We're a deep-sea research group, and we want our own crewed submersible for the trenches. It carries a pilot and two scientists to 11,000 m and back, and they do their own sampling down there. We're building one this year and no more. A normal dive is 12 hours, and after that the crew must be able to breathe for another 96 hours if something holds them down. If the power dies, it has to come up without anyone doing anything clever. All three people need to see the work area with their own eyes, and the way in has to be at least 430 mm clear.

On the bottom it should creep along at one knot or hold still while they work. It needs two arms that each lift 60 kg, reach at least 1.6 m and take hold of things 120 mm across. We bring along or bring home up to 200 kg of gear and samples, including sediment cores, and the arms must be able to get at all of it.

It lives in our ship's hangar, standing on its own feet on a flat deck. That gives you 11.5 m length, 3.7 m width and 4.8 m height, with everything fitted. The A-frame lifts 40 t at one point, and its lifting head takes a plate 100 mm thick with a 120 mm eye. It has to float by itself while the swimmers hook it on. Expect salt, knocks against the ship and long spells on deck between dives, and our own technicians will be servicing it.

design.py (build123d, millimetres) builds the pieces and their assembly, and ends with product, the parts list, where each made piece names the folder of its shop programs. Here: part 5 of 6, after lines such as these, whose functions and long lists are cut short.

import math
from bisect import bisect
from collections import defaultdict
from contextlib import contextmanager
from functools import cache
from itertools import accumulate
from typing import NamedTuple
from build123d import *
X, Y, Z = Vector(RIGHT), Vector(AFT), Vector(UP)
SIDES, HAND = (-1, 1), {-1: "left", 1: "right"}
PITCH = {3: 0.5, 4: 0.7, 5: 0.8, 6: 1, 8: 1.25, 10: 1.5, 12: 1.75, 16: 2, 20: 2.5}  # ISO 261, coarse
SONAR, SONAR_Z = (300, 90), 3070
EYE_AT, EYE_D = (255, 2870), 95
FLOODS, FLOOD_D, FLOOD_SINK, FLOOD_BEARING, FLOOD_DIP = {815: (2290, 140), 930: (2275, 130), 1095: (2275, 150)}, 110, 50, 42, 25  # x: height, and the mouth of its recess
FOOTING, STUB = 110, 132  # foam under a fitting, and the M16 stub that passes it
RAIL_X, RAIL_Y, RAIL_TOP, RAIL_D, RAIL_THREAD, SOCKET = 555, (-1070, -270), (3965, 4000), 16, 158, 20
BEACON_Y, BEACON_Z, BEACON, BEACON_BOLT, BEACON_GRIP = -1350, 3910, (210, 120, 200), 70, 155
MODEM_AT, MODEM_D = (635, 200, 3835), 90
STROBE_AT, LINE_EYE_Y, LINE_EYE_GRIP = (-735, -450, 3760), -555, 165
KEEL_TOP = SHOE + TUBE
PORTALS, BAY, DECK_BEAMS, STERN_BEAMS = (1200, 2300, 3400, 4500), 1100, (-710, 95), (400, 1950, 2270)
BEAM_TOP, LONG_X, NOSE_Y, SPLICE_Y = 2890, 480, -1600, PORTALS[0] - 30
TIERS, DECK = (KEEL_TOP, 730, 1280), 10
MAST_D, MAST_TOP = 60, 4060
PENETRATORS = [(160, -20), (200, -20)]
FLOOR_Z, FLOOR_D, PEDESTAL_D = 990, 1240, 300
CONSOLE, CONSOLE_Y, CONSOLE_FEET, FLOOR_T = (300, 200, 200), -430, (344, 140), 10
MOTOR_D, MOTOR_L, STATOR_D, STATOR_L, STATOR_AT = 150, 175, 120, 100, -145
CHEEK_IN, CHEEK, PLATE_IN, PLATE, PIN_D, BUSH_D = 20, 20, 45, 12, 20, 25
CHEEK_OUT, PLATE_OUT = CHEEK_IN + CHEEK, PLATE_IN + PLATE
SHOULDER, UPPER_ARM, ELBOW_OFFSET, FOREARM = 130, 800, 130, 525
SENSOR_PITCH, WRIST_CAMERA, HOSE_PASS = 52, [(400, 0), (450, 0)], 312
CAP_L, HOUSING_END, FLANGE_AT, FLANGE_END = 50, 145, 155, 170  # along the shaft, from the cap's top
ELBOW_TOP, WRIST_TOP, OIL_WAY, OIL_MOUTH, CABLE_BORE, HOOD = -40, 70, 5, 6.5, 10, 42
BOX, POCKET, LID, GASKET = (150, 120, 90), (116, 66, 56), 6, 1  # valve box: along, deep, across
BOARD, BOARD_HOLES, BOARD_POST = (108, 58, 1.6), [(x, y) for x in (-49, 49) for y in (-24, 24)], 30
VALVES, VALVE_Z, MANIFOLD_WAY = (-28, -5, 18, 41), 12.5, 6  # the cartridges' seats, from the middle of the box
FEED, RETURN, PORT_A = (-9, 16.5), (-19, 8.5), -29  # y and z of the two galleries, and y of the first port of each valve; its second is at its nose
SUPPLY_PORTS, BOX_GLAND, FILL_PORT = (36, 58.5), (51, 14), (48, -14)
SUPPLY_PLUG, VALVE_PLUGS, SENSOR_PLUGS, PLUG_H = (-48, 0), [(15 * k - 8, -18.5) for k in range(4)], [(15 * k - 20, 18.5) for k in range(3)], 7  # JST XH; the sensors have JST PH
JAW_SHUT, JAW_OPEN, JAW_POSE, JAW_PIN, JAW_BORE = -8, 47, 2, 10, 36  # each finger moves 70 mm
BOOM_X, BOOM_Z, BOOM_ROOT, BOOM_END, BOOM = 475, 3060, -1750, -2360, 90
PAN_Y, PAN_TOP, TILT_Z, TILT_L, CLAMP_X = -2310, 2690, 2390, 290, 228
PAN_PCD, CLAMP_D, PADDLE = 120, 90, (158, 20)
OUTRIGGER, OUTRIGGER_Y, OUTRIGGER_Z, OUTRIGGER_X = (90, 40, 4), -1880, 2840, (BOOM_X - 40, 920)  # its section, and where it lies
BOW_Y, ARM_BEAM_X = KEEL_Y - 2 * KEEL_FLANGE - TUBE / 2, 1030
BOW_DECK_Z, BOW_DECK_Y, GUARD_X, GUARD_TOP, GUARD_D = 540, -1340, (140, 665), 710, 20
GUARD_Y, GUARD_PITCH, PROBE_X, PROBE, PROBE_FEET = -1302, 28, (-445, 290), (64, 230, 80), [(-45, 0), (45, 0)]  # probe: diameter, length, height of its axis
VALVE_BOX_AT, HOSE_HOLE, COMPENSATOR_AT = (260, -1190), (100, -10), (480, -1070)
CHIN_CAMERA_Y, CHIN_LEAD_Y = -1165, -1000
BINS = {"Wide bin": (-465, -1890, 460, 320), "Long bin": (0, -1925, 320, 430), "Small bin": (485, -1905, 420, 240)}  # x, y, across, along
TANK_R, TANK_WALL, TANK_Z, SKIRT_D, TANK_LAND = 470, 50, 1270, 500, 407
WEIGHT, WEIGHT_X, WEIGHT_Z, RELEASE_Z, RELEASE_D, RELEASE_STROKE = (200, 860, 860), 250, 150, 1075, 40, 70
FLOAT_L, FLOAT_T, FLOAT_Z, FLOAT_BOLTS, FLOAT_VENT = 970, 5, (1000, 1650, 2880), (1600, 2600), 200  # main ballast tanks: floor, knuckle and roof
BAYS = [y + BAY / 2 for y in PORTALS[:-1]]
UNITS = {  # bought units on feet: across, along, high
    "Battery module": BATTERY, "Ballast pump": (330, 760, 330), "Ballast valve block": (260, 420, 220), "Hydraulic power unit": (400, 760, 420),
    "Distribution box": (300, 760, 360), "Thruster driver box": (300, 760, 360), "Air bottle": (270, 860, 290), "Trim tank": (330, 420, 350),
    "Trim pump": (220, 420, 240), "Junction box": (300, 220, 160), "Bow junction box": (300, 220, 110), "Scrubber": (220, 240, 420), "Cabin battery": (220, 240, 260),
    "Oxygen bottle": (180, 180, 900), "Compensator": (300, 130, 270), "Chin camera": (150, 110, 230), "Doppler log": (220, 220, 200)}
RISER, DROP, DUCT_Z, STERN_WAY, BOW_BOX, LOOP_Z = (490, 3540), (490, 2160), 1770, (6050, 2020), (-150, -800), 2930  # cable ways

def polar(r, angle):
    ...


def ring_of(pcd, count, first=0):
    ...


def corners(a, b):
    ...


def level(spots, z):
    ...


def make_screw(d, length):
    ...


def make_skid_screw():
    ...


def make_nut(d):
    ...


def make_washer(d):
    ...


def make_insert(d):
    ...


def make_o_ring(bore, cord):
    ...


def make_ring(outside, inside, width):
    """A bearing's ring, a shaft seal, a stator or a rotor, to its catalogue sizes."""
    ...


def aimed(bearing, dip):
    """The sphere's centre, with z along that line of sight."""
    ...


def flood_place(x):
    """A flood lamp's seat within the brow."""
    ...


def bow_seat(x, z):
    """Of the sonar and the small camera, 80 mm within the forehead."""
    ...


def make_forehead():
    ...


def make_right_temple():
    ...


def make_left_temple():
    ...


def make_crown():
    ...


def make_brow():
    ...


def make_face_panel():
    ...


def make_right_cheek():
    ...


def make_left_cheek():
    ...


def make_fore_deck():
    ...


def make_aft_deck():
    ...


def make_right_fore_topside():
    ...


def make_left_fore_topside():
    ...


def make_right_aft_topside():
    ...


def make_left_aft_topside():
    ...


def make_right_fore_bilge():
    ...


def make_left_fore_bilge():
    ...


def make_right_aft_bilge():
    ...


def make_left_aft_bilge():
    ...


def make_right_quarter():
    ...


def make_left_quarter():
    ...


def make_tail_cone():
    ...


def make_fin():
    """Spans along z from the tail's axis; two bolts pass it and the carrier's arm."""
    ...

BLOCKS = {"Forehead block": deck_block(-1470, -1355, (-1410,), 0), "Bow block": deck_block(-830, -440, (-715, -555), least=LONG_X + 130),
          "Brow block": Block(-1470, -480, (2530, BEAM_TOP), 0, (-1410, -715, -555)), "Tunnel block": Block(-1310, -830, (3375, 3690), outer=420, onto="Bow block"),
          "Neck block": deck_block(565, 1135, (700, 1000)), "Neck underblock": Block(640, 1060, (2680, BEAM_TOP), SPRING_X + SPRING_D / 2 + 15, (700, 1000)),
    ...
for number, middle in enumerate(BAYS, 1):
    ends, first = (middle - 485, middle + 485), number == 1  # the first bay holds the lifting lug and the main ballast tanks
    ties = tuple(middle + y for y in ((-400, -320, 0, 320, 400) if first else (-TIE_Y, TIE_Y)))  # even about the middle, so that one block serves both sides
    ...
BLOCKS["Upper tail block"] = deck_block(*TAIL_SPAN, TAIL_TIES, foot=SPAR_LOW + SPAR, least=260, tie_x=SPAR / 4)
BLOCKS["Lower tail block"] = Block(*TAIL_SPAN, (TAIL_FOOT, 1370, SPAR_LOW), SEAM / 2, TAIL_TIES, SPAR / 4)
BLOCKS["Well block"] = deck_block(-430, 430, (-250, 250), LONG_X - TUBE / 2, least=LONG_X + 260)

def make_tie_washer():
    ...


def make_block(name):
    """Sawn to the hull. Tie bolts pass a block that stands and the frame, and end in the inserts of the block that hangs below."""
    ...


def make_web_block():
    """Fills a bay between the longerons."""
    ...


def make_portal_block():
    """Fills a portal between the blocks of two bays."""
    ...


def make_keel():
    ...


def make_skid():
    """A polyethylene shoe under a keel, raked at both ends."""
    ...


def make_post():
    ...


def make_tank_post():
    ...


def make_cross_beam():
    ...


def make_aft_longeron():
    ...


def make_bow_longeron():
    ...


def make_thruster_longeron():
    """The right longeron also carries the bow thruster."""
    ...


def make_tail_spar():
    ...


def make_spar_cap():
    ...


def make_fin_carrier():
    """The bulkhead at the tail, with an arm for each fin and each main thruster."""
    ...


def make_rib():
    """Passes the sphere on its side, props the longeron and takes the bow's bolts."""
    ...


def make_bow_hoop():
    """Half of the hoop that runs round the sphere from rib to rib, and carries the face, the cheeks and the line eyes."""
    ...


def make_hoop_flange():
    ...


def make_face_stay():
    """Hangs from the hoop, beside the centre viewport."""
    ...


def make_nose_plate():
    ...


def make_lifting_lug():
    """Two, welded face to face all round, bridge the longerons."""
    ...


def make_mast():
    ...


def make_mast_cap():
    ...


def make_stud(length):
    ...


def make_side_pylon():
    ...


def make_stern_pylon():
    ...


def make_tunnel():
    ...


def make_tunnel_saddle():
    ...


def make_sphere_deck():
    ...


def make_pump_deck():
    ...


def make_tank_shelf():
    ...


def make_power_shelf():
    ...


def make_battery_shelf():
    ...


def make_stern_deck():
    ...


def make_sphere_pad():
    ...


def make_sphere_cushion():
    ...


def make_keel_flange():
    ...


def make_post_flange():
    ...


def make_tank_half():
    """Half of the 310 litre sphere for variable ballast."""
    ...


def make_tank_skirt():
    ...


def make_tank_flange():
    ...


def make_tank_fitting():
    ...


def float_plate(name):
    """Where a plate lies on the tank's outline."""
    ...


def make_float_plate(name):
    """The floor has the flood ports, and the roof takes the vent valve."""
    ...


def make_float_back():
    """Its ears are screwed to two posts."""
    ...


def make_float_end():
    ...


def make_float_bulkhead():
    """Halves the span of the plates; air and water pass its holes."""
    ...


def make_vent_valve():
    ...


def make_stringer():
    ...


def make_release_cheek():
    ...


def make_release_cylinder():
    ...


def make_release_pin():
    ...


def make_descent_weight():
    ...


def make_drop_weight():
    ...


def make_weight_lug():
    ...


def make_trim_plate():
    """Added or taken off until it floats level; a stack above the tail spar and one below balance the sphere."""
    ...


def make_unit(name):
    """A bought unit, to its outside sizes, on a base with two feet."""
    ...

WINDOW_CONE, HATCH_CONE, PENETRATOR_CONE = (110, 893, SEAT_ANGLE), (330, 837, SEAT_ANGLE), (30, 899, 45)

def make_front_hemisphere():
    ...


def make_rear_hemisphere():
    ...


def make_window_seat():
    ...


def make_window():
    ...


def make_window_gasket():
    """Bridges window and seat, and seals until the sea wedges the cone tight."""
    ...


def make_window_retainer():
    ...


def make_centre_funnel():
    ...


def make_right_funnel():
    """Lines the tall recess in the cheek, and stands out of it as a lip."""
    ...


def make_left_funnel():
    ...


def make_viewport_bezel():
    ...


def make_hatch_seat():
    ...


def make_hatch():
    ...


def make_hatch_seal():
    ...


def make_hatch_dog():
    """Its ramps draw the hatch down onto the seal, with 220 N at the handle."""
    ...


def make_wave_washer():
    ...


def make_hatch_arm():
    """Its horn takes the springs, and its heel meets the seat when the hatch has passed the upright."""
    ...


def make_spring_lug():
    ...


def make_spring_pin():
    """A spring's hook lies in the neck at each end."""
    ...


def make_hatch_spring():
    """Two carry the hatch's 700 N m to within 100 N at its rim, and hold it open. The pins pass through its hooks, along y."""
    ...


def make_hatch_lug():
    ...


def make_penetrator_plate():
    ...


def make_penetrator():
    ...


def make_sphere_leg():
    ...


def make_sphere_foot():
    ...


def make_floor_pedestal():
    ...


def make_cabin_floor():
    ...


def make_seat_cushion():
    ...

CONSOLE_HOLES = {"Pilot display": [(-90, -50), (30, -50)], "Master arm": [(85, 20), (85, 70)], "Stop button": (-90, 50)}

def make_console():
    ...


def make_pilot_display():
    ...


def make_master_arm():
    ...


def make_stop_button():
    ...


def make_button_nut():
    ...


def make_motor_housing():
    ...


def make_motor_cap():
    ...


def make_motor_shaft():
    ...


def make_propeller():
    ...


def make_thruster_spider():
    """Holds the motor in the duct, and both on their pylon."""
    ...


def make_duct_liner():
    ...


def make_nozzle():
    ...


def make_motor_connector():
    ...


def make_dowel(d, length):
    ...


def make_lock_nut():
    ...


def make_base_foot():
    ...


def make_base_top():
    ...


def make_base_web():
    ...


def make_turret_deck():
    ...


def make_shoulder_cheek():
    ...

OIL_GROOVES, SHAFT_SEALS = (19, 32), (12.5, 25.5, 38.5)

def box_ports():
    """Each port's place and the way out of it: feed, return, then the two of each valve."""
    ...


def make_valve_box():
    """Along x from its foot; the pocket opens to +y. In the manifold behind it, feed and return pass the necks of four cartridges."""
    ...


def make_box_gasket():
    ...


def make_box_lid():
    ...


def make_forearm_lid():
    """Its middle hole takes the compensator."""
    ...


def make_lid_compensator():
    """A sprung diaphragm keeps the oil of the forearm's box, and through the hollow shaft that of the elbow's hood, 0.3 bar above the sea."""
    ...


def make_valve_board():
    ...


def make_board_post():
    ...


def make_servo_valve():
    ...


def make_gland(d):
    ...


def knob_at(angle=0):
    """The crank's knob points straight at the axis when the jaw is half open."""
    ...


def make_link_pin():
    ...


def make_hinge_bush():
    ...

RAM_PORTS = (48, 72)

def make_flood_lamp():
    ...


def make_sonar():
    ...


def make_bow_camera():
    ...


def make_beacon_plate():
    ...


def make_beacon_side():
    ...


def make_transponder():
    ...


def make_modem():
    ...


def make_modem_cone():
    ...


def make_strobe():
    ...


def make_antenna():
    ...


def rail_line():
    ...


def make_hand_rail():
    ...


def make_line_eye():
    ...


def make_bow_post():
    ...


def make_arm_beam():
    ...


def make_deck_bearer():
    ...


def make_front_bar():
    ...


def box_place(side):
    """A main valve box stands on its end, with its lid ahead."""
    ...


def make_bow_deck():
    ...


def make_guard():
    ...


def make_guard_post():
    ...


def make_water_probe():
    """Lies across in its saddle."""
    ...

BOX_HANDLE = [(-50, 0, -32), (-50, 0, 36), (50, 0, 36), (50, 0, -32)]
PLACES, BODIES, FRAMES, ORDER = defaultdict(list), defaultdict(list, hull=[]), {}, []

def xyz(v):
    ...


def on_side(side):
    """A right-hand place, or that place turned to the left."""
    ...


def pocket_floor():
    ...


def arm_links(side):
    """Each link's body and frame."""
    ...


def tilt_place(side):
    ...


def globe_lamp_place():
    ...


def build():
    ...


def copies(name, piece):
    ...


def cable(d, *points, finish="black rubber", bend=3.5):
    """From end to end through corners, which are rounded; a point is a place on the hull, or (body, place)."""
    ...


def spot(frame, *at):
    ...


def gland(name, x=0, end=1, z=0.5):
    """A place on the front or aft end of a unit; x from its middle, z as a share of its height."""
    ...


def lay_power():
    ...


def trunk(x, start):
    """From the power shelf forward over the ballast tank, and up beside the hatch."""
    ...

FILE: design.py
def lay_signals():
    right, left = (aimed(*place) for place in PENETRATORS)
    tip, top = PENETRATOR_CONE[1] + 190, FLOOR_Z + FLOOR_T
    start = gland("Distribution box", -50, -1, 0.85)
    cable(16, start, (start.X, 2340, start.Z), (-300, 2200, DUCT_Z), (-300, 1215, DUCT_Z), spot(left, 0, 0, tip + 240), spot(left, 0, 0, tip))
    end = gland("Junction box", 110, 1, 0.6)
    cable(16, spot(right, 0, 0, tip), spot(right, 0, 0, tip + 130), (440, 1090, 1700), (380, 1090, 520), (380, -200, 520), (end.X + 40, end.Y + 110, end.Z + 20), end + 50 * Y, end)
    cable(8, spot(left, 2.5, 0, tip - 95), spot(left, 2.5, 0, 780), (240, 560, 1500), (310, 270, 1420), (310, 270, top + 260))
    cable(6, (360, 158, top + 200), (360, 70, top + 200), (195, 40, top + 10), (195, -280, top + 10), (0, -290, top + 240), (0, CONSOLE_Y - 10, top + 212))
    cable(10, spot(right, 0, 0, tip - 95), spot(right, 0, 0, 820), (640, 300, 1500), (600, -300, 1330), (200, -520, 1260), (130, -480, 1240), (50, -480, 1240))
    cable(6, (260, 158, top + 200), (260, 70, top + 200), (-310, 70, top + 200), (-310, 162, top + 200))
    button = Vector(CONSOLE_HOLES["Stop button"]) + Vector(0, CONSOLE_Y, top + CONSOLE[2] - 40)
    cable(4, button, button - 50 * Z, button + Vector(0, -210, -50), (-500, -450, 1250), (-680, 200, 1450), spot(left, -4, 0, 800), spot(left, -4, 0, tip - 95))
    cable(6, (85, CONSOLE_Y, top + 220), (85, CONSOLE_Y - 40, top + 220), (50, CONSOLE_Y - 40, top + 220))
    start = gland("Junction box", -60, 1, 0.6)
    cable(8, start, start + 60 * Y, (130, -300, 470), (190, -130, 470), (190, -130, KEEL_TOP + DECK + 200))
    start = gland("Junction box", -110, -1, 0.6)
    end = Vector(0, CHIN_CAMERA_Y + UNITS["Chin camera"][1] / 2 - 2, BOW_DECK_Z + DECK + 35)
    cable(8, start, (start.X, -880, start.Z), (0, CHIN_LEAD_Y, 400), (0, CHIN_LEAD_Y, end.Z), end)
    start = gland("Distribution box", -15, -1, 0.7)
    x, y = BOW_BOX
    cable(20, start, *trunk(385, start), (385, y + 260, 2950), (x + 100, y + 260, 2950), (x + 100, y + 102, 2950))
    lead = lambda dx, z=2950: [(x + dx, y - 102, z), (x + dx, NOSE_Y + 100, z)]
    stub_end = lambda seat, dx=0: [spot(seat, dx, 0, -STUB - out) for out in (60, 0)]
    cable(10, *lead(60), *stub_end(bow_seat(0, SONAR_Z)))
    cable(8, (x + 135, y - 102, 2965), (x + 135, -1325, 2965), (0, -1325, 3500), (0, BEACON_Y, 3600), (0, BEACON_Y, BEACON_Z))
    cable(8, (x + 130, y + 102, 2965), (x + 130, -630, 2965), (400, -600, 2985), (400, PORTALS[0], 2985), (-5, PORTALS[0], 2985), (0, PORTALS[0], MAST_TOP))
    cable(8, *lead(120, 2915), *stub_end(bow_seat(*EYE_AT)))
    for side in SIDES:
        inlet, centre = side * (BOOM_X - 22), side * BOOM_X
        cable(14, *lead(10 + 80 * side, 2975), (inlet - side * 120, NOSE_Y + 85, BOOM_Z), (inlet, NOSE_Y + 85, BOOM_Z), (inlet, -1900, BOOM_Z), (centre, PAN_Y, BOOM_Z), (centre, PAN_Y, PAN_TOP))
        floods = [flood_place(side * at) for at in FLOODS]
        cable(8, *lead(-30 + 70 * side, 2925), (side * 200, NOSE_Y + 60, 2850), (side * 200, NOSE_Y + 60, 2480), (side * 200, -1350, 2260), (side * 620, -1180, 2260), *stub_end(floods[0], -4 * side))
        for a, b in zip(floods, floods[1:]):
            cable(8, *stub_end(a, 4 * side)[::-1], *stub_end(b, -4 * side))
        cable(8, (x - 60 + 50 * side, y + 102, 2915), (x - 60 + 50 * side, -500, 2915), (side * 405, -400, 2915), (side * 405, MODEM_AT[1], 2915), (side * 400, MODEM_AT[1], 3660),
              *stub_end(Pos(side * MODEM_AT[0], *MODEM_AT[1:])))
        cable(8, (centre, PAN_Y - 14, PAN_TOP), (centre, PAN_Y - 14, PAN_TOP + 60), (centre, PAN_Y - 8, PAN_TOP + 200), (centre, PAN_Y - 10, BOOM_Z), (centre, BOOM_END, BOOM_Z))
        for end in SIDES:
            rear = lambda z: (f"{HAND[side]} tilt", spot(tilt_place(side), end * CLAMP_X, 0, 26 - z))
            wide = 170 if end == side else 300
            cable(8, (centre + 14 * end, PAN_Y, PAN_TOP), (centre + 14 * end, PAN_Y, LOOP_Z), (centre + end * 70, PAN_Y, LOOP_Z), (centre + end * wide, PAN_Y + 30, LOOP_Z - 30),
                  (centre + end * wide, PAN_Y + 110, LOOP_Z - 260), rear(260), rear(190), bend=20)
    edge, lamp = Vector(0, OUTRIGGER_Y - OUTRIGGER[0] / 2 + 10, OUTRIGGER_Z + OUTRIGGER[1] / 2 + 5), globe_lamp_place()
    cable(8, (BOOM_X + 14, PAN_Y + 14, PAN_TOP), (BOOM_X + 14, PAN_Y + 10, LOOP_Z - 10), (BOOM_X + 70, PAN_Y + 10, LOOP_Z - 10), edge + (BOOM_X + 70) * X, edge + (OUTRIGGER_X[1] + 30) * X,
          spot(lamp, 70, -56, PLATE / 2), spot(lamp, 34, -56, PLATE / 2))
    for x, side in zip(PROBE_X, SIDES):
        end, hole = Vector(x - side * PROBE[1] / 2, GUARD_Y, BOW_DECK_Z + DECK + PROBE[2]), Vector(side * (VALVE_BOX_AT[0] - HOSE_HOLE[0]) - side * 10, VALVE_BOX_AT[1] + HOSE_HOLE[1], 0)
        start = gland("Junction box", 20 * side, -1, 0.8)
        cable(6, start, start - 300 * Y, hole + 345 * Z, hole + 600 * Z, (side * 120, GUARD_Y + 40, end.Z), (side * 125, GUARD_Y, end.Z), end)


def lay_pipes():
    bare = {"finish": "stainless steel"}
    y, low = BAYS[0], KEEL_TOP + DECK
    cable(12, (-360, y - 380, low + 170), (-360, y - 470, low + 170), (-60, y - 470, low + 120), (-60, y - 202, low + 120), **bare)
    cable(12, (0, y, low + 220), (0, y, TANK_Z - TANK_R - 36), **bare)
    cable(20, (360, y - 210, low + 130), (360, 1300, low + 130), (0, 1100, 520), (0, 100, 520), (-190, 0, low + 185), (-190, -190, low + 185), **bare)
    cable(20, (446, y + 150, low + 130), (540, y + 150, low + 130), (540, 3300, low + 130), (640, 3310, low + 130), (760, 3330, low + 60), (760, 4600, low + 60), (620, 5160, 460), (-360, 5160, 460), (-360, 5130, low + 185), (-360, 5040, low + 185), **bare)
    for d, start, x in ((8, gland("Hydraulic power unit", 110, -1, 0.52), 40), (6, gland("Distribution box", 70, -1, 0.25), 0)):  # the ballast valves' pilot oil and their coils
        end, drop = gland("Ballast valve block", x, 1, 0.7), (DROP[0] - 30 + 0.2 * x, DROP[1] + 16 - 0.4 * x)
        cable(d, start, (start.X, 2230, start.Z), (*drop, 1330), (*drop, 570), (end.X, 2100, 500), (end.X, 2100, end.Z), end)
    for side in SIDES:
        inlet = spot(Pos(0, BAYS[0], 0) * on_side(side) * float_plate("Float floor")[0], 0, side * 300, 0)
        cable(10, (side * 190, 1070, low + 155), (side * 190, 1120, low + 155), (side * 500, 1090, 560), (side * 500, 1090, 770), (side * 500, 1300, 770), (side * 500, inlet.Y, 870), inlet - 130 * Z, inlet + 80 * Z, **bare)
        start = gland("Junction box", -110 + 15 * side, 1, 0.6)
        cable(6, start, start + 60 * Y, (40 + 10 * side, -300, low + 100), (40 + 10 * side, 120, low + 155), (side * 190, 120, low + 155), (side * 190, 210, low + 155))
        start, vent = gland("Distribution box", 20 + 10 * side, -1, 0.85), spot(Pos(0, BAYS[0], 0) * on_side(side) * float_plate("Float roof")[0], 0, FLOAT_VENT, 80)
        cable(6, start, start - 70 * Y, *trunk(side * 420, start)[:4], (side * 420, 1100, 2720), (side * 760, 1100, 2720), (side * 760, 1100, vent.Z), (vent.X, 1300, vent.Z), vent - 30 * Y)
        start = gland("Hydraulic power unit", 60 * side, 1, 0.52)
        port = Vector(side * (WEIGHT_X + 225), BAYS[1], RELEASE_Z)
        cable(10, start, start + 60 * Y, (side * 150, 3290, 1420), (side * 150, 3290, 1100), (side * 540, 3290, RELEASE_Z), port + side * 65 * X, port)
        x, y = VALVE_BOX_AT
        for (at, out), way in zip(box_ports(), (1, -1)):  # feed and return
            start, port, lane = gland("Hydraulic power unit", 60 * side + 12 * way, -1, 0.7), spot(box_place(side), at), 8 * way
            hole = Vector(side * x + way * HOSE_HOLE[0], y + HOSE_HOLE[1], port.Z)
            cable(12, start, (start.X, 2200, start.Z), (side * DROP[0] + lane, DROP[1] - 24, 1300), (side * DROP[0] + lane, DROP[1] - 24, 570), (side * 480 + lane, 1400, 570), (side * 405 + lane, 900, 400),
                  (side * 405 + lane, -700, 400), (hole.X, hole.Y, 400), hole, port)
        start = gland("Junction box", 40 + 60 * side, -1, 0.6)
        cable(8, start, start - 300 * Y, (side * x, y + 160, 330), (side * x, y, 330), (side * x, y, BOW_DECK_Z + DECK))
        bladder, port = Vector(side * (COMPENSATOR_AT[0] - 150), COMPENSATOR_AT[1], BOW_DECK_Z + DECK + 205), spot(box_place(side), BOX[0] - 10, *FILL_PORT)
        cable(6, bladder, (port.X, bladder.Y, bladder.Z), (port.X, port.Y, bladder.Z), port)


class BoxLeads:
    """Ways within a valve box, on that body."""

    def __init__(self, body, frame):
        self.body, self.frame = body, frame * pocket_floor()

    def at(self, *points):
        return [(self.body, spot(self.frame, *point)) for point in points]

    def plug(self, x, y):
        return self.at((x, y, 50), (x, y, BOARD_POST + BOARD[2] + PLUG_H))

    def from_below(self, y, x=-38):
        """Along the middle bore, up through the floor and round the board's edge."""
        edge = (max(x, -38), POCKET[1] / 2 - 2)
        return self.at((-BOX[0] / 2, y, -4), (-47, y, -4), (-47, y, 15), (*edge, 15), (*edge, 50))

    def outlet(self, k):
        """One of three leads through the gland in the far end."""
        y, z = polar(1.75, 90 + 120 * k)
        y, z = y - BOX_GLAND[1], z + BOX_GLAND[0] + POCKET[2] - BOX[1] / 2
        return self.at((35, y, z), (BOX[0] / 2 + 33, y, z))

    def lay_valve_leads(self, valves):
        for (x, y), seat in zip(VALVE_PLUGS, VALVES[:valves]):
            edge, valve = Vector(x, 2 - POCKET[1] / 2, 14), Vector(seat, -VALVE_Z, 14)
            cable(1.8, *self.plug(x, y)[::-1], *self.at(edge + 36 * Z, edge, valve + (edge - valve).normalized() * 10))


def lay_arm_hoses(side):
    """Two hoses to each cylinder and motor, and the leads: along the arm beam, and within the arm. The forearm's valves are fed through the elbow's shaft."""
    hand, links, box = HAND[side], arm_links(side), box_place(side)
    on = lambda link, *at: (links[link][0], spot(links[link][1], *at))
    ram = lambda name, d, k, reach: [(f"{hand} {name} barrel", spot(FRAMES[f"{hand} {name}"], RAM_PORTS[k], d / 2 + 8 + out, 0)) for out in (reach, 0)]
    sensor = lambda link, x, z: [on(link, x, 0, z * (PLATE_OUT + 20 + out)) for out in (18, 0)]
    lanes = (Vector(side * 730, BOW_Y - 72 - 13 * (k // 5), 715 + 13 * (k % 5)) for k in range(15))

    def rise(*start):
        """From the main valve box aft to the arm beam, and outboard in the next free lane."""
        lane, (x, _, z) = next(lanes), start[-1]
        return [*start, Vector(x, lane.Y, z), Vector(x, lane.Y, lane.Z), lane]

    def leave(k, out=0):
        at, way = box_ports()[k]
        return rise(spot(box, at - way * (11 if k > 1 else 0)), *([spot(box, at + way * out)] if way.Z else []))

    def enter(route, y, z):
        """Over the shoulder, with slack, and in between the upper arm's plates."""
        return [*route, route[-1] + Vector(side * 20, -80, 170), on("upper arm", 50, 80 + y, z), on("upper arm", 115, y, z)]

    def to_elbow(route, y, z):
        return [*enter(route, y, z), on("upper arm", UPPER_ARM - 110, y, z), on("upper arm", UPPER_ARM - 65, 50 + y, z)]

    for k, z in enumerate(SIDES):
        step = Vector(0, 10 * k, 10 * k)
        round_base = [(750, -900, 865), (1070, -830, 865)] if side > 0 else [(-740, -880, 750)]
        cable(8, *leave(2 + k, 50), *[Vector(at) + step for at in round_base], *ram("yaw", 64, k, 55))
        cable(8, *enter(leave(4 + k, 40), 38 - 12 * k, 0), *ram("lift", 64, k, 42 - 12 * k))
        cable(8, *enter(leave(6 + k, 30), 32, 12 * z), on("upper arm", 420, 32, 12 * z), *ram("fold", 64, k, 30 + 10 * k))
        motor = [on("elbow", ELBOW_TOP + 25, ELBOW_OFFSET, z * r) for r in (108, 68)]
        cable(8, *to_elbow(leave(8 + k), 36, 24 * z), on("elbow", -30, -70, 60 * z), on("elbow", -32, 40, 95 * z), *motor)
        groove = [on("elbow", ELBOW_TOP + OIL_GROOVES[k], ELBOW_OFFSET + r * 0.866, z * r / 2) for r in (122, 80)]
        cable(10, *to_elbow(leave(k, 22), 34, 36 * z), on("elbow", -52, -70, 52 * z), on("elbow", -52, 40, 72 * z), on("elbow", -50, 145, 100 * z), *groove)  # from a tee on the port
    box_at = ELBOW_TOP + FLANGE_END
    box_end, fore = box_at + BOX[0], lambda *at: on("forearm", *at)
    main, small = BoxLeads("hull", box), BoxLeads(f"{hand} forearm", links["forearm"][1] * Pos(box_at, 0))
    main.lay_valve_leads(4)
    small.lay_valve_leads(3)
    cable(2.5, *main.from_below(0), *main.plug(*SUPPLY_PLUG))
    ways = (lambda route: [*route, (side * 750, -1020, 870), *sensor("base", 0, 1)], lambda route: [*route, (side * 750, -1060, 840), *sensor("upper arm", 0, side)],
            lambda route: [*to_elbow(route, 22, side * 24), on("upper arm", UPPER_ARM - 40, 60, side * 90), *sensor("upper arm", UPPER_ARM, side)])
    for k, (plug, way) in enumerate(zip(SENSOR_PLUGS, ways)):
        cable(3, *main.plug(*plug)[::-1], main.outlet(k)[0], *way(rise(main.outlet(k)[1][1])))
    cap, hood = lambda out, z=0: on("elbow", ELBOW_TOP - out, ELBOW_OFFSET, z), CHEEK + HOOD - 14
    start, hole = gland("Junction box", -60 + 20 * side, -1, 0.6), Vector(side * (VALVE_BOX_AT[0] - HOSE_HOLE[0]), VALVE_BOX_AT[1] + HOSE_HOLE[1] - 12, 330)
    cable(6, start, start - 300 * Y, *to_elbow(rise(hole, hole + 245 * Z), 22, -side * 24), on("elbow", -60, -70, 0), on("elbow", -115, 40, 0), cap(hood + 66), cap(hood))
    cable(2.5, cap(hood, 2), *small.from_below(-2), *small.plug(*SUPPLY_PLUG))
    cable(1.8, cap(0, -16), cap(25, -16), cap(25, -2), *small.from_below(2, SENSOR_PLUGS[0][0]), *small.plug(*SENSOR_PLUGS[0]))
    for k, z in enumerate((1, -1)):
        def down(valve):
            """From a valve's port to the room below the box, within the cover."""
            at, way = box_ports()[2 + 2 * valve + k]
            beside = [fore(310, -80, 12 * valve - 22)] if k else [*[fore(HOSE_PASS, PORT_A + 9 * (1 - valve), z) for z in (72, 30)], *[fore(HOSE_PASS + 30, -68, 12 + 10 * valve)] * (valve > 0)]
            return [*[fore(at + box_at * X + way * reach) for reach in (-11, 27)], *beside]

        cable(8, *down(0), *ram("swing", 44, k, 40))
        cable(8, *down(1), fore(450, -62, z * 32), on("wrist", 15, -62, z * 60), on("wrist", 60, -25, z * 100), *[on("wrist", WRIST_TOP + 25, 0, z * r) for r in (106, 68)])
        cable(8, *down(2), fore(450, -72, z * 20), on("wrist", 25, -98, z * 45), *[on("wrist", WRIST_TOP + OIL_GROOVES[k], -0.866 * r, z * r / 2) for r in (115, 68)])
    out = lambda k: [*small.outlet(k), fore(box_end + 65, 58 + 4 * k, side * 36)]
    cable(3, *small.plug(*SENSOR_PLUGS[1])[::-1], *out(0), fore(425, 62, side * 40), fore(470, 56, side * 66), fore(490, 30, side * 90), *sensor("forearm", FOREARM, side))
    cable(3, *small.plug(*SENSOR_PLUGS[2])[::-1], *out(1), fore(400, -50, side * 38), on("wrist", 10, -70, 0), on("wrist", 32, -10, 0), on("wrist", WRIST_TOP, -10, 0))
    if side < 0:
        cable(2.5, cap(hood), *small.from_below(0, -30), *out(2), fore(400, 74, 0), fore(440, 62, 40), fore(470, 56, 70), fore(455, 20, PLATE_OUT + 112), fore(480, 0, PLATE_OUT + 112))


def lay_cables():
    lay_power()
    lay_signals()
    lay_pipes()
    for side in SIDES:
        lay_arm_hoses(side)


# ---------------------------------------------------------------- what each piece is
# Screws and nuts are A4, and go in with thread locker; plugs, glands and the faces of oil-filled caps take liquid sealant.

TITANIUM, STAINLESS, HARDENED = "titanium grade 2", "stainless steel 316", "stainless steel 420"
WHITE, GREEN, ORANGE, DARK, SILVER, BLUE = "#f2f5f5 paint", "#4f9e2a paint", "#e8641e paint", "#2e343a paint", "#a9b0b6 paint", "#2f7fe0 plastic"
BARE, BLACK, STEEL = "titanium", "black plastic", "stainless steel"
SHELLS = {WHITE: ["Forehead", "Brow", "Face panel", *[f"{hand} {name}" for hand in ("Left", "Right") for name in ("temple", "fore topside", "aft topside")], "Tail cone", "Fin", "Modem cone"],
          GREEN: [f"{hand} {name}" for hand in ("Left", "Right") for name in ("cheek", "fore bilge", "aft bilge", "quarter")],
          ORANGE: ["Crown", "Fore deck", "Aft deck"], DARK: ["Left funnel", "Right funnel", "Nozzle"]}
STOCK = {  # material and finish: pieces; all others are bare titanium
    **{("foam", finish): names for finish, names in SHELLS.items()}, ("foam", "#e6d9a8 plastic"): [*BLOCKS, "Web block", "Portal block"],
    (TITANIUM, DARK): ["Base foot", "Base top", "Base web", "Turret deck", "Shoulder cheek", "Upper arm plate", "Upper arm spine", "Elbow cheek", "Elbow yoke", "Elbow end cap", "Forearm plate",
                       "Wrist cheek", "Wrist plate", "Valve box", "Box lid", "Forearm lid", "Upper arm cover", "Elbow housing", "Elbow distributor",
                       "Boom cap", "Pan post", "Pan flange", "Outrigger", "Outrigger post", "Lamp hanger",
                       "Arm beam", "Bow post", "Deck bearer", "Front bar", "Bow deck", "Basket rail", "Basket bar", "Rail flange", "Basket floor"],
    (TITANIUM, SILVER): ["Rotary housing", "Distributor", "Guard", "Guard post"], ("PA12", DARK): ["Forearm cover"],
    (TITANIUM, WHITE): ["Boom", "Boom foot", "Boom gusset", "Beacon plate", "Beacon side"], (STAINLESS, DARK): ["Centre funnel", "Sample box lid", "Lid spigot"],
    (STAINLESS, STEEL): ["Motor shaft", "Propeller", "Standpipe", "Core stem", "Core grip", "Box handle", "Box cleat", "Marker foot"],
    (HARDENED, STEEL): ["Link pin", "Lever pin", "Jaw pin", "Finger pin", "Jaw piston", "Jaw crosshead", "Jaw crank"], ("spring steel", DARK): ["Hatch spring"],
    (STAINLESS, WHITE): ["Marker"], ("phosphor bronze", "bronze"): ["Hinge bush", "Standpipe bush"], ("mild steel S235", DARK): ["Descent weight", "Drop weight", "Weight lug", "Trim plate"],
    ("aluminium 5052-H32", DARK): ["Console"], ("acrylic", "clear"): ["Window", "Core tube"], ("HDPE", BLACK): ["Skid"], ("FR4", "green plastic"): ["Valve board"],
    ("rubber NBR", "black rubber"): ["Window gasket", "Box gasket", "Sphere cushion", "Core flap"], ("foam", "blue plastic"): ["Seat cushion"], ("acrylic", "white plastic"): ["Core cap"], ("ASA", "white plastic"): ["Viewport bezel"],
    ("PP", BLUE): [*[f"{name} {part}" for name in BINS for part in ("floor", "wall", "rim")], "Rack floor", "Rack front", "Rack side", "Rack top"],
    ("PP", BLACK): ["Sample box", "Sample box floor"]}


def thread(d, start, end, male=True, pitch=None):
    return {"male": male, "d": d, "pitch": pitch or PITCH[d], "from": xyz(start), "to": xyz(end)}


def stub(d, length, pitch=None):
    return [thread(d, (0, 0, 0), (0, 0, -length), pitch=pitch)]


def tapped(d, spots, depth):
    return [thread(d, spot, Vector(spot) + depth * Z, False) for spot in spots]


ALIKE = {"Elbow housing": "Rotary housing", "Elbow distributor": "Distributor"}  # the same piece in another paint
STANDARD = {"Skid screw": "ISO10642 M12x70", "Wave washer": "DIN137 M12", "Lock nut": "ISO7040 M16", "Port plug": "ISO4026 M10x10", "Bearing 6205 inner ring": "BEARING 6205", "Bearing 6205 outer ring": "BEARING 6205"}
BOUGHT = {  # what it is, grams, finish, threads
    "Battery module": ("oil-compensated lithium battery module 148 V 10.4 kWh with fuse, protection and thermistor", 110e3, DARK),
    "Distribution box": ("oil-filled distribution box 148 V with contactors, fuses, insulation monitor and a 24 V converter", 140e3, BARE),
    "Thruster driver box": ("oil-filled driver box for six thrusters, 148 V 70 A each", 150e3, BARE),
    "Hydraulic power unit": ("subsea hydraulic power unit 148 V 7.5 kW, 21 MPa, with reservoir, accumulator, relief valve and normally open dump valves", 210e3, DARK),
    "Ballast pump": ("seawater piston pump 115 MPa with 148 V 8 kW motor", 180e3, BARE), "Ballast valve block": ("seawater valve block with strainer, safety valve and five pilot valves 24 V", 70e3, BARE),
    "Trim pump": ("trim pump 148 V 1.5 kW, whose oil carries tungsten shot from tank to tank", 45e3, BARE), "Trim tank": ("oil-compensated trim tank 33 L, half full of tungsten shot", 225e3, STEEL),
    "Air bottle": ("air bottle 40 L 30 MPa with blow valve 24 V, on its cradle", 75e3, BARE),
    "Junction box": ("oil-filled junction box 24 V", 22e3, BARE), "Bow junction box": ("oil-filled lamp and camera junction box 24 V", 15e3, BARE),
    "Doppler log": ("Doppler velocity log 24 V", 14e3, BLACK), "Compensator": ("oil compensator 2.5 L", 7e3, DARK),
    "Lid compensator": ("diaphragm oil compensator 40 mL, M10", 150, BARE, stub(10, LID)), "Water probe": ("salinity, temperature and depth probe 24 V for 11 000 m, in its saddle", 2600, BARE),
    "Chin camera": ("deep-sea panning camera 24 V on its foot", 7e3, DARK), "Scrubber": ("carbon dioxide scrubber 24 V 20 W", 18e3, "white paint"),
    "Cabin battery": ("emergency battery 24 V 100 Ah with fuse, protection and thermistor", 25e3, BLACK), "Oxygen bottle": ("oxygen bottle 15 L 30 MPa with regulator", 26e3, "blue paint"),
    "Pilot display": ("pilot's computer and display 24 V", 2500, BLACK, tapped(6, [(x + 30, y, 0) for x, y in CONSOLE_HOLES["Pilot display"]], 12)),
    "Master arm": ("six-axis master controller 24 V", 1200, BLACK, tapped(6, [(0, y - 45, 0) for _, y in CONSOLE_HOLES["Master arm"]], 12)),
    "Stop button": ("emergency stop button 22 mm", 60, "red plastic", stub(22, 14, 1)), "Button nut": ("ring nut M22x1", 5, BLACK, [thread(22, (0, 0, 0), (0, 0, 8), False, 1)]),
    "Penetrator": ("hull penetrator M20, 115 MPa", 430, BARE, stub(20, 25)), "Tank fitting": ("high-pressure fitting M20", 300, BARE, stub(20, 25)),
    "Vent valve": ("vent valve 24 V with weld stub, titanium", 2200, BARE), "Hatch seal": ("O-ring 608 x 5.3 NBR", 50, "black rubber"),
    "Release cylinder": ("spring-retracted hydraulic cylinder 40 x 70, with its rod as the release pin", 3000, BARE), "Release pin": ("spring-retracted hydraulic cylinder 40 x 70, with its rod as the release pin", 1250, STEEL),
    "Thruster stator": ("frameless brushless motor 148 V 6 kW with Hall sensors", 5600, "copper"), "Thruster rotor": ("frameless brushless motor 148 V 6 kW with Hall sensors", 2100, STEEL),
    "Thruster seal": ("shaft seal 25x42x12 FKM", 25, "black rubber"), "Motor connector": ("subsea bulkhead connector M16, 70 A", 150, BARE, stub(16, 18)),
    "Servo valve": ("four-way cartridge servo valve 21 MPa 24 V with its seals", 80, STEEL, stub(10, 10)), "Valve blank": ("blanking cartridge with its seals", 35, STEEL, stub(10, 10)),
    "Rod seal": ("rod seal 16x24x6 NBR", 2, "black rubber"),
    "Board post": ("hexagon spacer M3 x 30", 6, "brass", [*stub(3, 6), *tapped(3, [(0, 0, BOARD_POST)], -8)]),
    "Cam ring": ("frameless radial piston hydraulic motor 200 cm3, 21 MPa, with port seals and drain checks", 2200, STEEL), "Motor rotor": ("frameless radial piston hydraulic motor 200 cm3, 21 MPa, with port seals and drain checks", 820, STEEL),
    "Rotary seal": ("shaft seal 60x80x10 FKM", 40, "black rubber"), "Ring sensor": ("hollow-shaft absolute angle sensor 44 x 8, 5 V, with its magnet", 30, BLACK),
    "Shaft key": ("parallel key DIN 6885 A 14x9x34", 30, STEEL), "Shaft nut": ("bearing lock nut KM8 M40x1.5", 85, STEEL, [thread(40, (0, 0, 0), (0, 0, 9), False, 1.5)]),
    "Bearing 6010 inner ring": ("ball bearing 6010", 100, STEEL), "Bearing 6010 outer ring": ("ball bearing 6010", 160, STEEL),
    "Bearing 6007 inner ring": ("ball bearing 6007", 60, STEEL), "Bearing 6007 outer ring": ("ball bearing 6007", 95, STEEL),
    "Bearing NUP1010 inner ring": ("cylindrical roller bearing NUP1010", 90, STEEL), "Bearing NUP1010 outer ring": ("cylindrical roller bearing NUP1010", 200, STEEL),
    "Bearing NJ1007 inner ring": ("cylindrical roller bearing NJ1007", 50, STEEL), "Bearing NJ1007 outer ring": ("cylindrical roller bearing NJ1007", 120, STEEL),
    "Joint sensor": ("oil-filled absolute angle sensor 5 V, with its magnet", 110, STEEL),
    "Arm cylinder barrel": ("subsea hydraulic cylinder 50/25 x 150 with pilot checks", 2600, DARK), "Arm cylinder rod": ("subsea hydraulic cylinder 50/25 x 150 with pilot checks", 1000, "chrome"),
    "Lift cylinder barrel": ("subsea hydraulic cylinder 50/25 x 160 with pilot checks", 2600, DARK), "Lift cylinder rod": ("subsea hydraulic cylinder 50/25 x 160 with pilot checks", 1000, "chrome"),
    "Wrist cylinder barrel": ("subsea hydraulic cylinder 32/18 x 85 with pilot checks", 850, DARK), "Wrist cylinder rod": ("subsea hydraulic cylinder 32/18 x 85 with pilot checks", 380, "chrome"),
    "Wrist camera": ("deep-sea wrist camera 24 V on its bracket", 3500, DARK),
    "Pan case": ("oil-filled pan-and-tilt servo actuator, two gear motors 24 V 40 N m", 5500, DARK, tapped(8, level(ring_of(PAN_PCD, 4, 45), 0), -15)), "Tilt case": ("oil-filled pan-and-tilt servo actuator, two gear motors 24 V 40 N m", 7500, DARK),
    "Tilt shaft": ("oil-filled pan-and-tilt servo actuator, two gear motors 24 V 40 N m", 2200, BARE, tapped(8, level(corners(2 * PADDLE[0], 2 * PADDLE[1]), 20), -16)),
    "Camera": ("deep-sea zoom camera 24 V", 6000, DARK), "Spot lamp": ("deep-sea LED spot lamp 24 V 150 W", 3500, BARE), "Dome lamp": ("deep-sea LED lamp 24 V 100 W", 2800, DARK, stub(12, 12)),
    "Globe lamp": ("deep-sea lamp 24 V 250 W in a glass globe", 2300, DARK), "Lamp globe": ("deep-sea lamp 24 V 250 W in a glass globe", 3000, "#cfe0e4 plastic"),
    "Flood lamp": ("deep-sea LED flood lamp 24 V 100 W", 900, BLACK, stub(16, STUB)), "Sonar": ("forward-looking sonar 24 V", 4300, BLACK, stub(16, STUB)),
    "Bow camera": ("deep-sea wide-angle camera 24 V", 1600, BLACK, stub(16, STUB)), "Line eye": ("long-shank eye bolt M16x200, A4", 550, STEEL, stub(16, LINE_EYE_GRIP + 35)),
    "Transponder": ("acoustic positioning transponder with its own cells", 4200, BARE, stub(12, 12)), "Modem": ("acoustic modem transducer", 1800, BLACK, [*stub(16, STUB), thread(16, (0, 0, 100), (0, 0, 132))]),
    "Strobe": ("recovery strobe with its own cells", 500, BARE, stub(16, STUB)), "Antenna": ("radio beacon and antenna with its own cells", 1100, BLACK, stub(12, 12))}
PLANNED = {"Hand rail": [thread(16, end, Vector(end) + RAIL_THREAD * Z) for end in rail_line()[::3]], "Jaw piston": [thread(12, (0, 0, 3), (0, 0, 14))], "Jaw crosshead": [thread(12, (-28, 0, 0), (-11, 0, 0), False)],
           "Core stem": [thread(12, (0, 0, 0), (0, 0, 60))], "Core cap": tapped(12, [(0, 0, -20)], 50), "Box handle": [thread(10, end, Vector(end) + 44 * Z) for end in BOX_HANDLE[::3]]}


def piece_entry(name):
    kind, _, size = name.partition(" ")
    standard = {"Screw": "ISO4762", "O-ring": "ORING", "Dowel": "ISO2338", "Nut": "ISO4032", "Washer": "ISO7089", "Gland": "GLAND"}.get(kind)
    if standard or name in STANDARD:
        return {"bought": STANDARD.get(name) or f"{standard} {size}", **({} if kind in ("O-ring", "Bearing") else {"material": STAINLESS, "finish": STEEL})}
    if name in BOUGHT:
        entry = dict(zip(("bought", "grams", "finish", "threads"), BOUGHT[name]))
        return {**entry, **({"material": "rubber NBR"} if entry["finish"] == "black rubber" else {"material": TITANIUM} if entry["finish"] == BARE else {})}
    entry = {"folder": ALIKE.get(name, name).lower().replace(" ", "_"), **({"threads": PLANNED[name]} if name in PLANNED else {})}
    material, finish = next((stock for stock, names in STOCK.items() if name in names), (TITANIUM, BARE))
    return {**entry, "material": material, "finish": finish}


def flows():
    """Feed and return through each elbow: from the distributor's ports, along the shaft, into the forearm's manifold."""
    return [{"of": "oil", "bar": 210, "bore": OIL_WAY, "in": xyz(spot(arm_links(side)["elbow"][1], ELBOW_TOP + z, ELBOW_OFFSET + 75 * 0.866, way * 75 / 2)),
             "out": xyz(spot(arm_links(side)["forearm"][1], ELBOW_TOP + FLANGE_END + 20, *gallery))} for side in SIDES for z, way, gallery in zip(OIL_GROOVES, SIDES, (FEED, RETURN))]


def show():
    arms = ("yaw", "lift", "fold", "roll", "swing", "turn", "jaw", "pan", "tilt")
    shut, wide = (round(knob_at(end)[0] - knob_at(JAW_POSE)[0], 1) for end in (JAW_SHUT + 1, JAW_OPEN - 1))
    poses = [((0, 0, 75, 0, -30, 0, wide, 20, -30), (-3, 3, 75, 0, 5, 0, wide, -25, 35)),
             ((-15, -48, 97, 80, 10, 90, wide, -10, -15), (17, -27, 102, -80, 35, 90, shut, 15, 50)),
             ((25, 2, 57, 0, -40, 0, shut, 30, 0), (-13, 8, 62, 0, -16, -90, wide, -30, 40)),
             ((0, 2, 47, 0, -10, 0, shut, 0, 0), (0, 3, 47, 0, 20, 0, 0, 0, 0)), ((0,) * 9, (0,) * 9)]
    work = [{"move": {**{f"{hand} {name}": value for hand, values in zip(HAND.values(), pose) for name, value in zip(arms, values)},
                      **{name: 360 * k for name in FRAMES if "propeller" in name}}, "seconds": 1.2} for k, pose in enumerate(poses, 1)]
    return work + [{"move": {f"{hand} {name}": travel for hand in HAND.values()}, "seconds": 0.4} for name, travel in (("release", RELEASE_STROKE), ("drop", WEIGHT_Z - 10))]


if __name__ == "__main__":
    build()
    assembly = Compound(children=[
        *copies("Keel", make_keel()),  # Keel
        *copies("Cross beam", make_cross_beam()),  # Cross beam
        *copies("Sphere deck", make_sphere_deck()),  # Sphere deck
        *copies("Pump deck", make_pump_deck()),  # Pump deck
        *copies("Battery shelf", make_battery_shelf()),  # Battery shelf
        *copies("Stern deck", make_stern_deck()),  # Stern deck
        *copies("Post", make_post()),  # Post
        *copies("Tank post", make_tank_post()),  # Tank post
        *copies("Tank shelf", make_tank_shelf()),  # Tank shelf
        *copies("Stringer", make_stringer()),  # Stringer
        *copies("Release cheek", make_release_cheek()),  # Release cheek
        *copies("Power shelf", make_power_shelf()),  # Power shelf
        *copies("Tail spar", make_tail_spar()),  # Tail spar
        *copies("Rib", make_rib()),  # Rib
        *copies("Aft longeron", make_aft_longeron()),  # Aft longeron
        *copies("Bow longeron", make_bow_longeron()),  # Bow longeron
        *copies("Keel flange", make_keel_flange()),  # Keel flange
        *copies("Sphere pad", make_sphere_pad()),  # Sphere pad
        *copies("Side pylon", make_side_pylon()),  # Side pylon
        *copies("Stud 200", make_stud(200)),  # Stud 200
        *copies("Stud 400", make_stud(400)),  # Stud 400
        *copies("Stud 300", make_stud(300)),  # Stud 300
        *copies("Stud 100", make_stud(100)),  # Stud 100
        *copies("Stud 500", make_stud(500)),  # Stud 500
        *copies("Thruster longeron", make_thruster_longeron()),  # Thruster longeron
        *copies("Stud 700", make_stud(700)),  # Stud 700
        *copies("Stud 800", make_stud(800)),  # Stud 800
        *copies("Stud 600", make_stud(600)),  # Stud 600
        *copies("Nose plate", make_nose_plate()),  # Nose plate
        *copies("Tunnel saddle", make_tunnel_saddle()),  # Tunnel saddle
        *copies("Tunnel", make_tunnel()),  # Tunnel
        *copies("Lifting lug", make_lifting_lug()),  # Lifting lug
        *copies("Spring lug", make_spring_lug()),  # Spring lug
        *copies("Mast", make_mast()),  # Mast
        *copies("Mast cap", make_mast_cap()),  # Mast cap
        *copies("Fin carrier", make_fin_carrier()),  # Fin carrier
        *copies("Spar cap", make_spar_cap()),  # Spar cap
        *copies("Stern pylon", make_stern_pylon()),  # Stern pylon
        *copies("Air bottle", make_unit("Air bottle")),  # Air bottle
        *copies("Screw M10x20", make_screw(10, 20)),  # Screw M10x20
        *copies("Trim tank", make_unit("Trim tank")),  # Trim tank
        *copies("Junction box", make_unit("Junction box")),  # Junction box
        *copies("Doppler log", make_unit("Doppler log")),  # Doppler log
        *copies("Ballast valve block", make_unit("Ballast valve block")),  # Ballast valve block
        *copies("Ballast pump", make_unit("Ballast pump")),  # Ballast pump
        *copies("Trim pump", make_unit("Trim pump")),  # Trim pump
        *copies("Hydraulic power unit", make_unit("Hydraulic power unit")),  # Hydraulic power unit
        *copies("Distribution box", make_unit("Distribution box")),  # Distribution box
        *copies("Thruster driver box", make_unit("Thruster driver box")),  # Thruster driver box
        *copies("Battery module", make_unit("Battery module")),  # Battery module
        *copies("Trim plate", make_trim_plate()),  # Trim plate
        *copies("Tank half", make_tank_half()),  # Tank half
        *copies("Tank skirt", make_tank_skirt()),  # Tank skirt
        *copies("Tank flange", make_tank_flange()),  # Tank flange
        *copies("Tank fitting", make_tank_fitting()),  # Tank fitting
        *copies("Float end", make_float_end()),  # Float end
        *copies("Float back", make_float_back()),  # Float back
        *copies("Float bulkhead", make_float_bulkhead()),  # Float bulkhead
        *copies("Float floor", make_float_plate("Float floor")),  # Float floor
        *copies("Float bilge", make_float_plate("Float bilge")),  # Float bilge
        *copies("Float side", make_float_plate("Float side")),  # Float side
        *copies("Float roof", make_float_plate("Float roof")),  # Float roof
        *copies("Bow hoop", make_bow_hoop()),  # Bow hoop
        *copies("Hoop flange", make_hoop_flange()),  # Hoop flange
        *copies("Face stay", make_face_stay()),  # Face stay
        *copies("Vent valve", make_vent_valve()),  # Vent valve
        *copies("Screw M12x25", make_screw(12, 25)),  # Screw M12x25
        *copies("Descent weight", make_descent_weight()),  # Descent weight
        *copies("Drop weight", make_drop_weight()),  # Drop weight
        *copies("Weight lug", make_weight_lug()),  # Weight lug
        *copies("Release cylinder", make_release_cylinder()),  # Release cylinder
        *copies("Release pin", make_release_pin()),  # Release pin
        *copies("Screw M10x30", make_screw(10, 30)),  # Screw M10x30
        *copies("Sphere cushion", make_sphere_cushion()),  # Sphere cushion
        *copies("Front hemisphere", make_front_hemisphere()),  # Front hemisphere
        *copies("Window seat", make_window_seat()),  # Window seat
        *copies("Sphere foot", make_sphere_foot()),  # Sphere foot
        *copies("Sphere leg", make_sphere_leg()),  # Sphere leg
        *copies("Floor pedestal", make_floor_pedestal()),  # Floor pedestal
        *copies("Cabin floor", make_cabin_floor()),  # Cabin floor
        *copies("Rear hemisphere", make_rear_hemisphere()),  # Rear hemisphere
        *copies("Hatch seat", make_hatch_seat()),  # Hatch seat
        *copies("Hatch lug", make_hatch_lug()),  # Hatch lug
        *copies("Penetrator plate", make_penetrator_plate()),  # Penetrator plate
        *copies("Penetrator", make_penetrator()),  # Penetrator
        *copies("Oxygen bottle", make_unit("Oxygen bottle")),  # Oxygen bottle
        *copies("Scrubber", make_unit("Scrubber")),  # Scrubber
        *copies("Cabin battery", make_unit("Cabin battery")),  # Cabin battery
        *copies("Console", make_console()),  # Console

        *copies("Pilot display", make_pilot_display()),  # Pilot display
        *copies("Screw M6x12", make_screw(6, 12)),  # Screw M6x12
        *copies("Master arm", make_master_arm()),  # Master arm
        *copies("Stop button", make_stop_button()),  # Stop button
        *copies("Button nut", make_button_nut()),  # Button nut
        *copies("Screw M8x12", make_screw(8, 12)),  # Screw M8x12
        *copies("Seat cushion", make_seat_cushion()),  # Seat cushion
        *copies("Screw M16x50", make_screw(16, 50)),  # Screw M16x50
        *copies("Hatch seal", make_hatch_seal()),  # Hatch seal
        *copies("Hatch", make_hatch()),  # Hatch
        *copies("Hatch arm", make_hatch_arm()),  # Hatch arm
        *copies("Spring pin", make_spring_pin()),  # Spring pin
        *copies("Link pin", make_link_pin()),  # Link pin
        *copies("Hatch spring", make_hatch_spring()),  # Hatch spring
        *copies("Hatch dog", make_hatch_dog()),  # Hatch dog
        *copies("Wave washer", make_wave_washer()),  # Wave washer
        *copies("Screw M12x30", make_screw(12, 30)),  # Screw M12x30
        *copies("Window", make_window()),  # Window
        *copies("Window gasket", make_window_gasket()),  # Window gasket
        *copies("Window retainer", make_window_retainer()),  # Window retainer
        *copies("Screw M10x25", make_screw(10, 25)),  # Screw M10x25
        *copies("Skid", make_skid()),  # Skid
        *copies("Skid screw", make_skid_screw()),  # Skid screw
        *copies("Motor housing", make_motor_housing()),  # Motor housing
        *copies("Thruster stator", make_ring(STATOR_D, 70, STATOR_L)),  # Thruster stator
        *copies("Motor shaft", make_motor_shaft()),  # Motor shaft
        *copies("Thruster rotor", make_ring(68, 31.04, STATOR_L)),  # Thruster rotor
        *copies("Bearing 6205 inner ring", make_ring(33.6, 25, 15)),  # Bearing 6205 inner ring
        *copies("Bearing 6205 outer ring", make_ring(52, 33.7, 15)),  # Bearing 6205 outer ring
        *copies("Motor cap", make_motor_cap()),  # Motor cap
        *copies("O-ring 115x3", make_o_ring(115, 3)),  # O-ring 115x3
        *copies("Thruster seal", make_ring(42, 25, 12)),  # Thruster seal
        *copies("Duct liner", make_duct_liner()),  # Duct liner
        *copies("Thruster spider", make_thruster_spider()),  # Thruster spider
        *copies("Nozzle", make_nozzle()),  # Nozzle
        *copies("Screw M6x45", make_screw(6, 45)),  # Screw M6x45
        *copies("Propeller", make_propeller()),  # Propeller
        *copies("Dowel 8x70", make_dowel(8, 70)),  # Dowel 8x70
        *copies("Lock nut", make_lock_nut()),  # Lock nut
        *copies("Motor connector", make_motor_connector()),  # Motor connector
        *copies("Web block", make_web_block()),  # Web block
        *copies("Portal block", make_portal_block()),  # Portal block
        *copies("Tunnel block", make_block("Tunnel block")),  # Tunnel block
        *copies("Temple block", make_block("Temple block")),  # Temple block
        *copies("Collar block", make_block("Collar block")),  # Collar block
        *copies("Waist block", make_block("Waist block")),  # Waist block
        *copies("Hip block", make_block("Hip block")),  # Hip block
        *copies("Flank block", make_block("Flank block")),  # Flank block
        *copies("Well wing", make_block("Well wing")),  # Well wing
        *copies("Neck wing", make_block("Neck wing")),  # Neck wing
        *copies("Mid wing", make_block("Mid wing")),  # Mid wing
        *copies("Foam insert M6", make_insert(6)),  # Foam insert M6
        *copies("Foam insert M10", make_insert(10)),  # Foam insert M10
        *copies("Foam insert M20", make_insert(20)),  # Foam insert M20
        *copies("Brow block", make_block("Brow block")),  # Brow block
        *copies("Neck underblock", make_block("Neck underblock")),  # Neck underblock
        *copies("Mid block 1", make_block("Mid block 1")),  # Mid block 1
        *copies("Mid block 2", make_block("Mid block 2")),  # Mid block 2
        *copies("Mid block 3", make_block("Mid block 3")),  # Mid block 3
        *copies("Lower tail block", make_block("Lower tail block")),  # Lower tail block
        *copies("Bow junction box", make_unit("Bow junction box")),  # Bow junction box
        *copies("Screw M10x40", make_screw(10, 40)),  # Screw M10x40
        *copies("Forehead block", make_block("Forehead block")),  # Forehead block
        *copies("Tie washer", make_tie_washer()),  # Tie washer
        *copies("Screw M20x300", make_screw(20, 300)),  # Screw M20x300
        *copies("Bow block", make_block("Bow block")),  # Bow block
        *copies("Neck block", make_block("Neck block")),  # Neck block
        *copies("Face block", make_block("Face block")),  # Face block
        *copies("Shoulder block", make_block("Shoulder block")),  # Shoulder block
        *copies("Lug block", make_block("Lug block")),  # Lug block
        *copies("Deck block 1", make_block("Deck block 1")),  # Deck block 1
        *copies("Deck block 2", make_block("Deck block 2")),  # Deck block 2
        *copies("Side block 2", make_block("Side block 2")),  # Side block 2
        *copies("Deck block 3", make_block("Deck block 3")),  # Deck block 3
        *copies("Side block 3", make_block("Side block 3")),  # Side block 3
        *copies("Upper tail block", make_block("Upper tail block")),  # Upper tail block
        *copies("Well block", make_block("Well block")),  # Well block
        *copies("Screw M20x150", make_screw(20, 150)),  # Screw M20x150
        *copies("Left quarter", make_left_quarter()),  # Left quarter
        *copies("Screw M16x130", make_screw(16, 130)),  # Screw M16x130
        *copies("Right quarter", make_right_quarter()),  # Right quarter
        *copies("Tail cone", make_tail_cone()),  # Tail cone
        *copies("Fin", make_fin()),  # Fin
        *copies("Left fore bilge", make_left_fore_bilge()),  # Left fore bilge
        *copies("Left fore topside", make_left_fore_topside()),  # Left fore topside
        *copies("Right fore bilge", make_right_fore_bilge()),  # Right fore bilge
        *copies("Right fore topside", make_right_fore_topside()),  # Right fore topside
        *copies("Fore deck", make_fore_deck()),  # Fore deck
        *copies("Left aft bilge", make_left_aft_bilge()),  # Left aft bilge
        *copies("Left aft topside", make_left_aft_topside()),  # Left aft topside
        *copies("Right aft bilge", make_right_aft_bilge()),  # Right aft bilge
        *copies("Right aft topside", make_right_aft_topside()),  # Right aft topside
        *copies("Aft deck", make_aft_deck()),  # Aft deck
        *copies("Face panel", make_face_panel()),  # Face panel
        *copies("Left cheek", make_left_cheek()),  # Left cheek
        *copies("Right cheek", make_right_cheek()),  # Right cheek
        *copies("Brow", make_brow()),  # Brow
        *copies("Left temple", make_left_temple()),  # Left temple
        *copies("Right temple", make_right_temple()),  # Right temple
        *copies("Forehead", make_forehead()),  # Forehead
        *copies("Crown", make_crown()),  # Crown
        *copies("Centre funnel", make_centre_funnel()),  # Centre funnel
        *copies("Left funnel", make_left_funnel()),  # Left funnel
        *copies("Right funnel", make_right_funnel()),  # Right funnel
        *copies("Washer M12", make_washer(12)),  # Washer M12
        *copies("Washer M16", make_washer(16)),  # Washer M16
        *copies("Nut M16", make_nut(16)),  # Nut M16
        *copies("Viewport bezel", make_viewport_bezel()),  # Viewport bezel
        *copies("Sonar", make_sonar()),  # Sonar
        *copies("Bow camera", make_bow_camera()),  # Bow camera
        *copies("Flood lamp", make_flood_lamp()),  # Flood lamp
        *copies("Line eye", make_line_eye()),  # Line eye
        *copies("Hand rail", make_hand_rail()),  # Hand rail
        *copies("Modem", make_modem()),  # Modem
        *copies("Modem cone", make_modem_cone()),  # Modem cone
        *copies("Strobe", make_strobe()),  # Strobe
        *copies("Antenna", make_antenna()),  # Antenna
        *copies("Beacon plate", make_beacon_plate()),  # Beacon plate
        *copies("Beacon side", make_beacon_side()),  # Beacon side
        *copies("Transponder", make_transponder()),  # Transponder
        *copies("Arm beam", make_arm_beam()),  # Arm beam
        *copies("Bow post", make_bow_post()),  # Bow post
        *copies("Post flange", make_post_flange()),  # Post flange
        *copies("Deck bearer", make_deck_bearer()),  # Deck bearer
        *copies("Front bar", make_front_bar()),  # Front bar
        *copies("Bow deck", make_bow_deck()),  # Bow deck
        *copies("Guard", make_guard()),  # Guard
        *copies("Guard post", make_guard_post()),  # Guard post
        *copies("Water probe", make_water_probe()),  # Water probe
        *copies("Chin camera", make_unit("Chin camera")),  # Chin camera
        *copies("Compensator", make_unit("Compensator")),  # Compensator
        *copies("Valve box", make_valve_box()),  # Valve box
        *copies("Servo valve", make_servo_valve()),  # Servo valve
        *copies("Board post", make_board_post()),  # Board post
        *copies("Valve board", make_valve_board()),  # Valve board
        *copies("Screw M3x6", make_screw(3, 6)),  # Screw M3x6
        *copies("Box gasket", make_box_gasket()),  # Box gasket
        *copies("Box lid", make_box_lid()),  # Box lid
        *copies("Forearm lid", make_forearm_lid()),  # Forearm lid
        *copies("Lid compensator", make_lid_compensator()),  # Lid compensator
        *copies("Screw M5x16", make_screw(5, 16)),  # Screw M5x16
        *copies("Gland M12", make_gland(12)),  # Gland M12
        *copies("O-ring 7x1.5", make_o_ring(7, 1.5)),  # O-ring 7x1.5
        *copies("O-ring 17x1.5", make_o_ring(17, 1.5)),  # O-ring 17x1.5
        *copies("Screw M8x20", make_screw(8, 20)),  # Screw M8x20
        *copies("Gland M16", make_gland(16)),  # Gland M16
        *copies("Screw M16x40", make_screw(16, 40)),  # Screw M16x40
        *copies("Base foot", make_base_foot()),  # Base foot
        *copies("Base web", make_base_web()),  # Base web
        *copies("Base top", make_base_top()),  # Base top
        *copies("Hinge bush", make_hinge_bush()),  # Hinge bush
        *copies("Turret deck", make_turret_deck()),  # Turret deck
        *copies("Shoulder cheek", make_shoulder_cheek()),  # Shoulder cheek
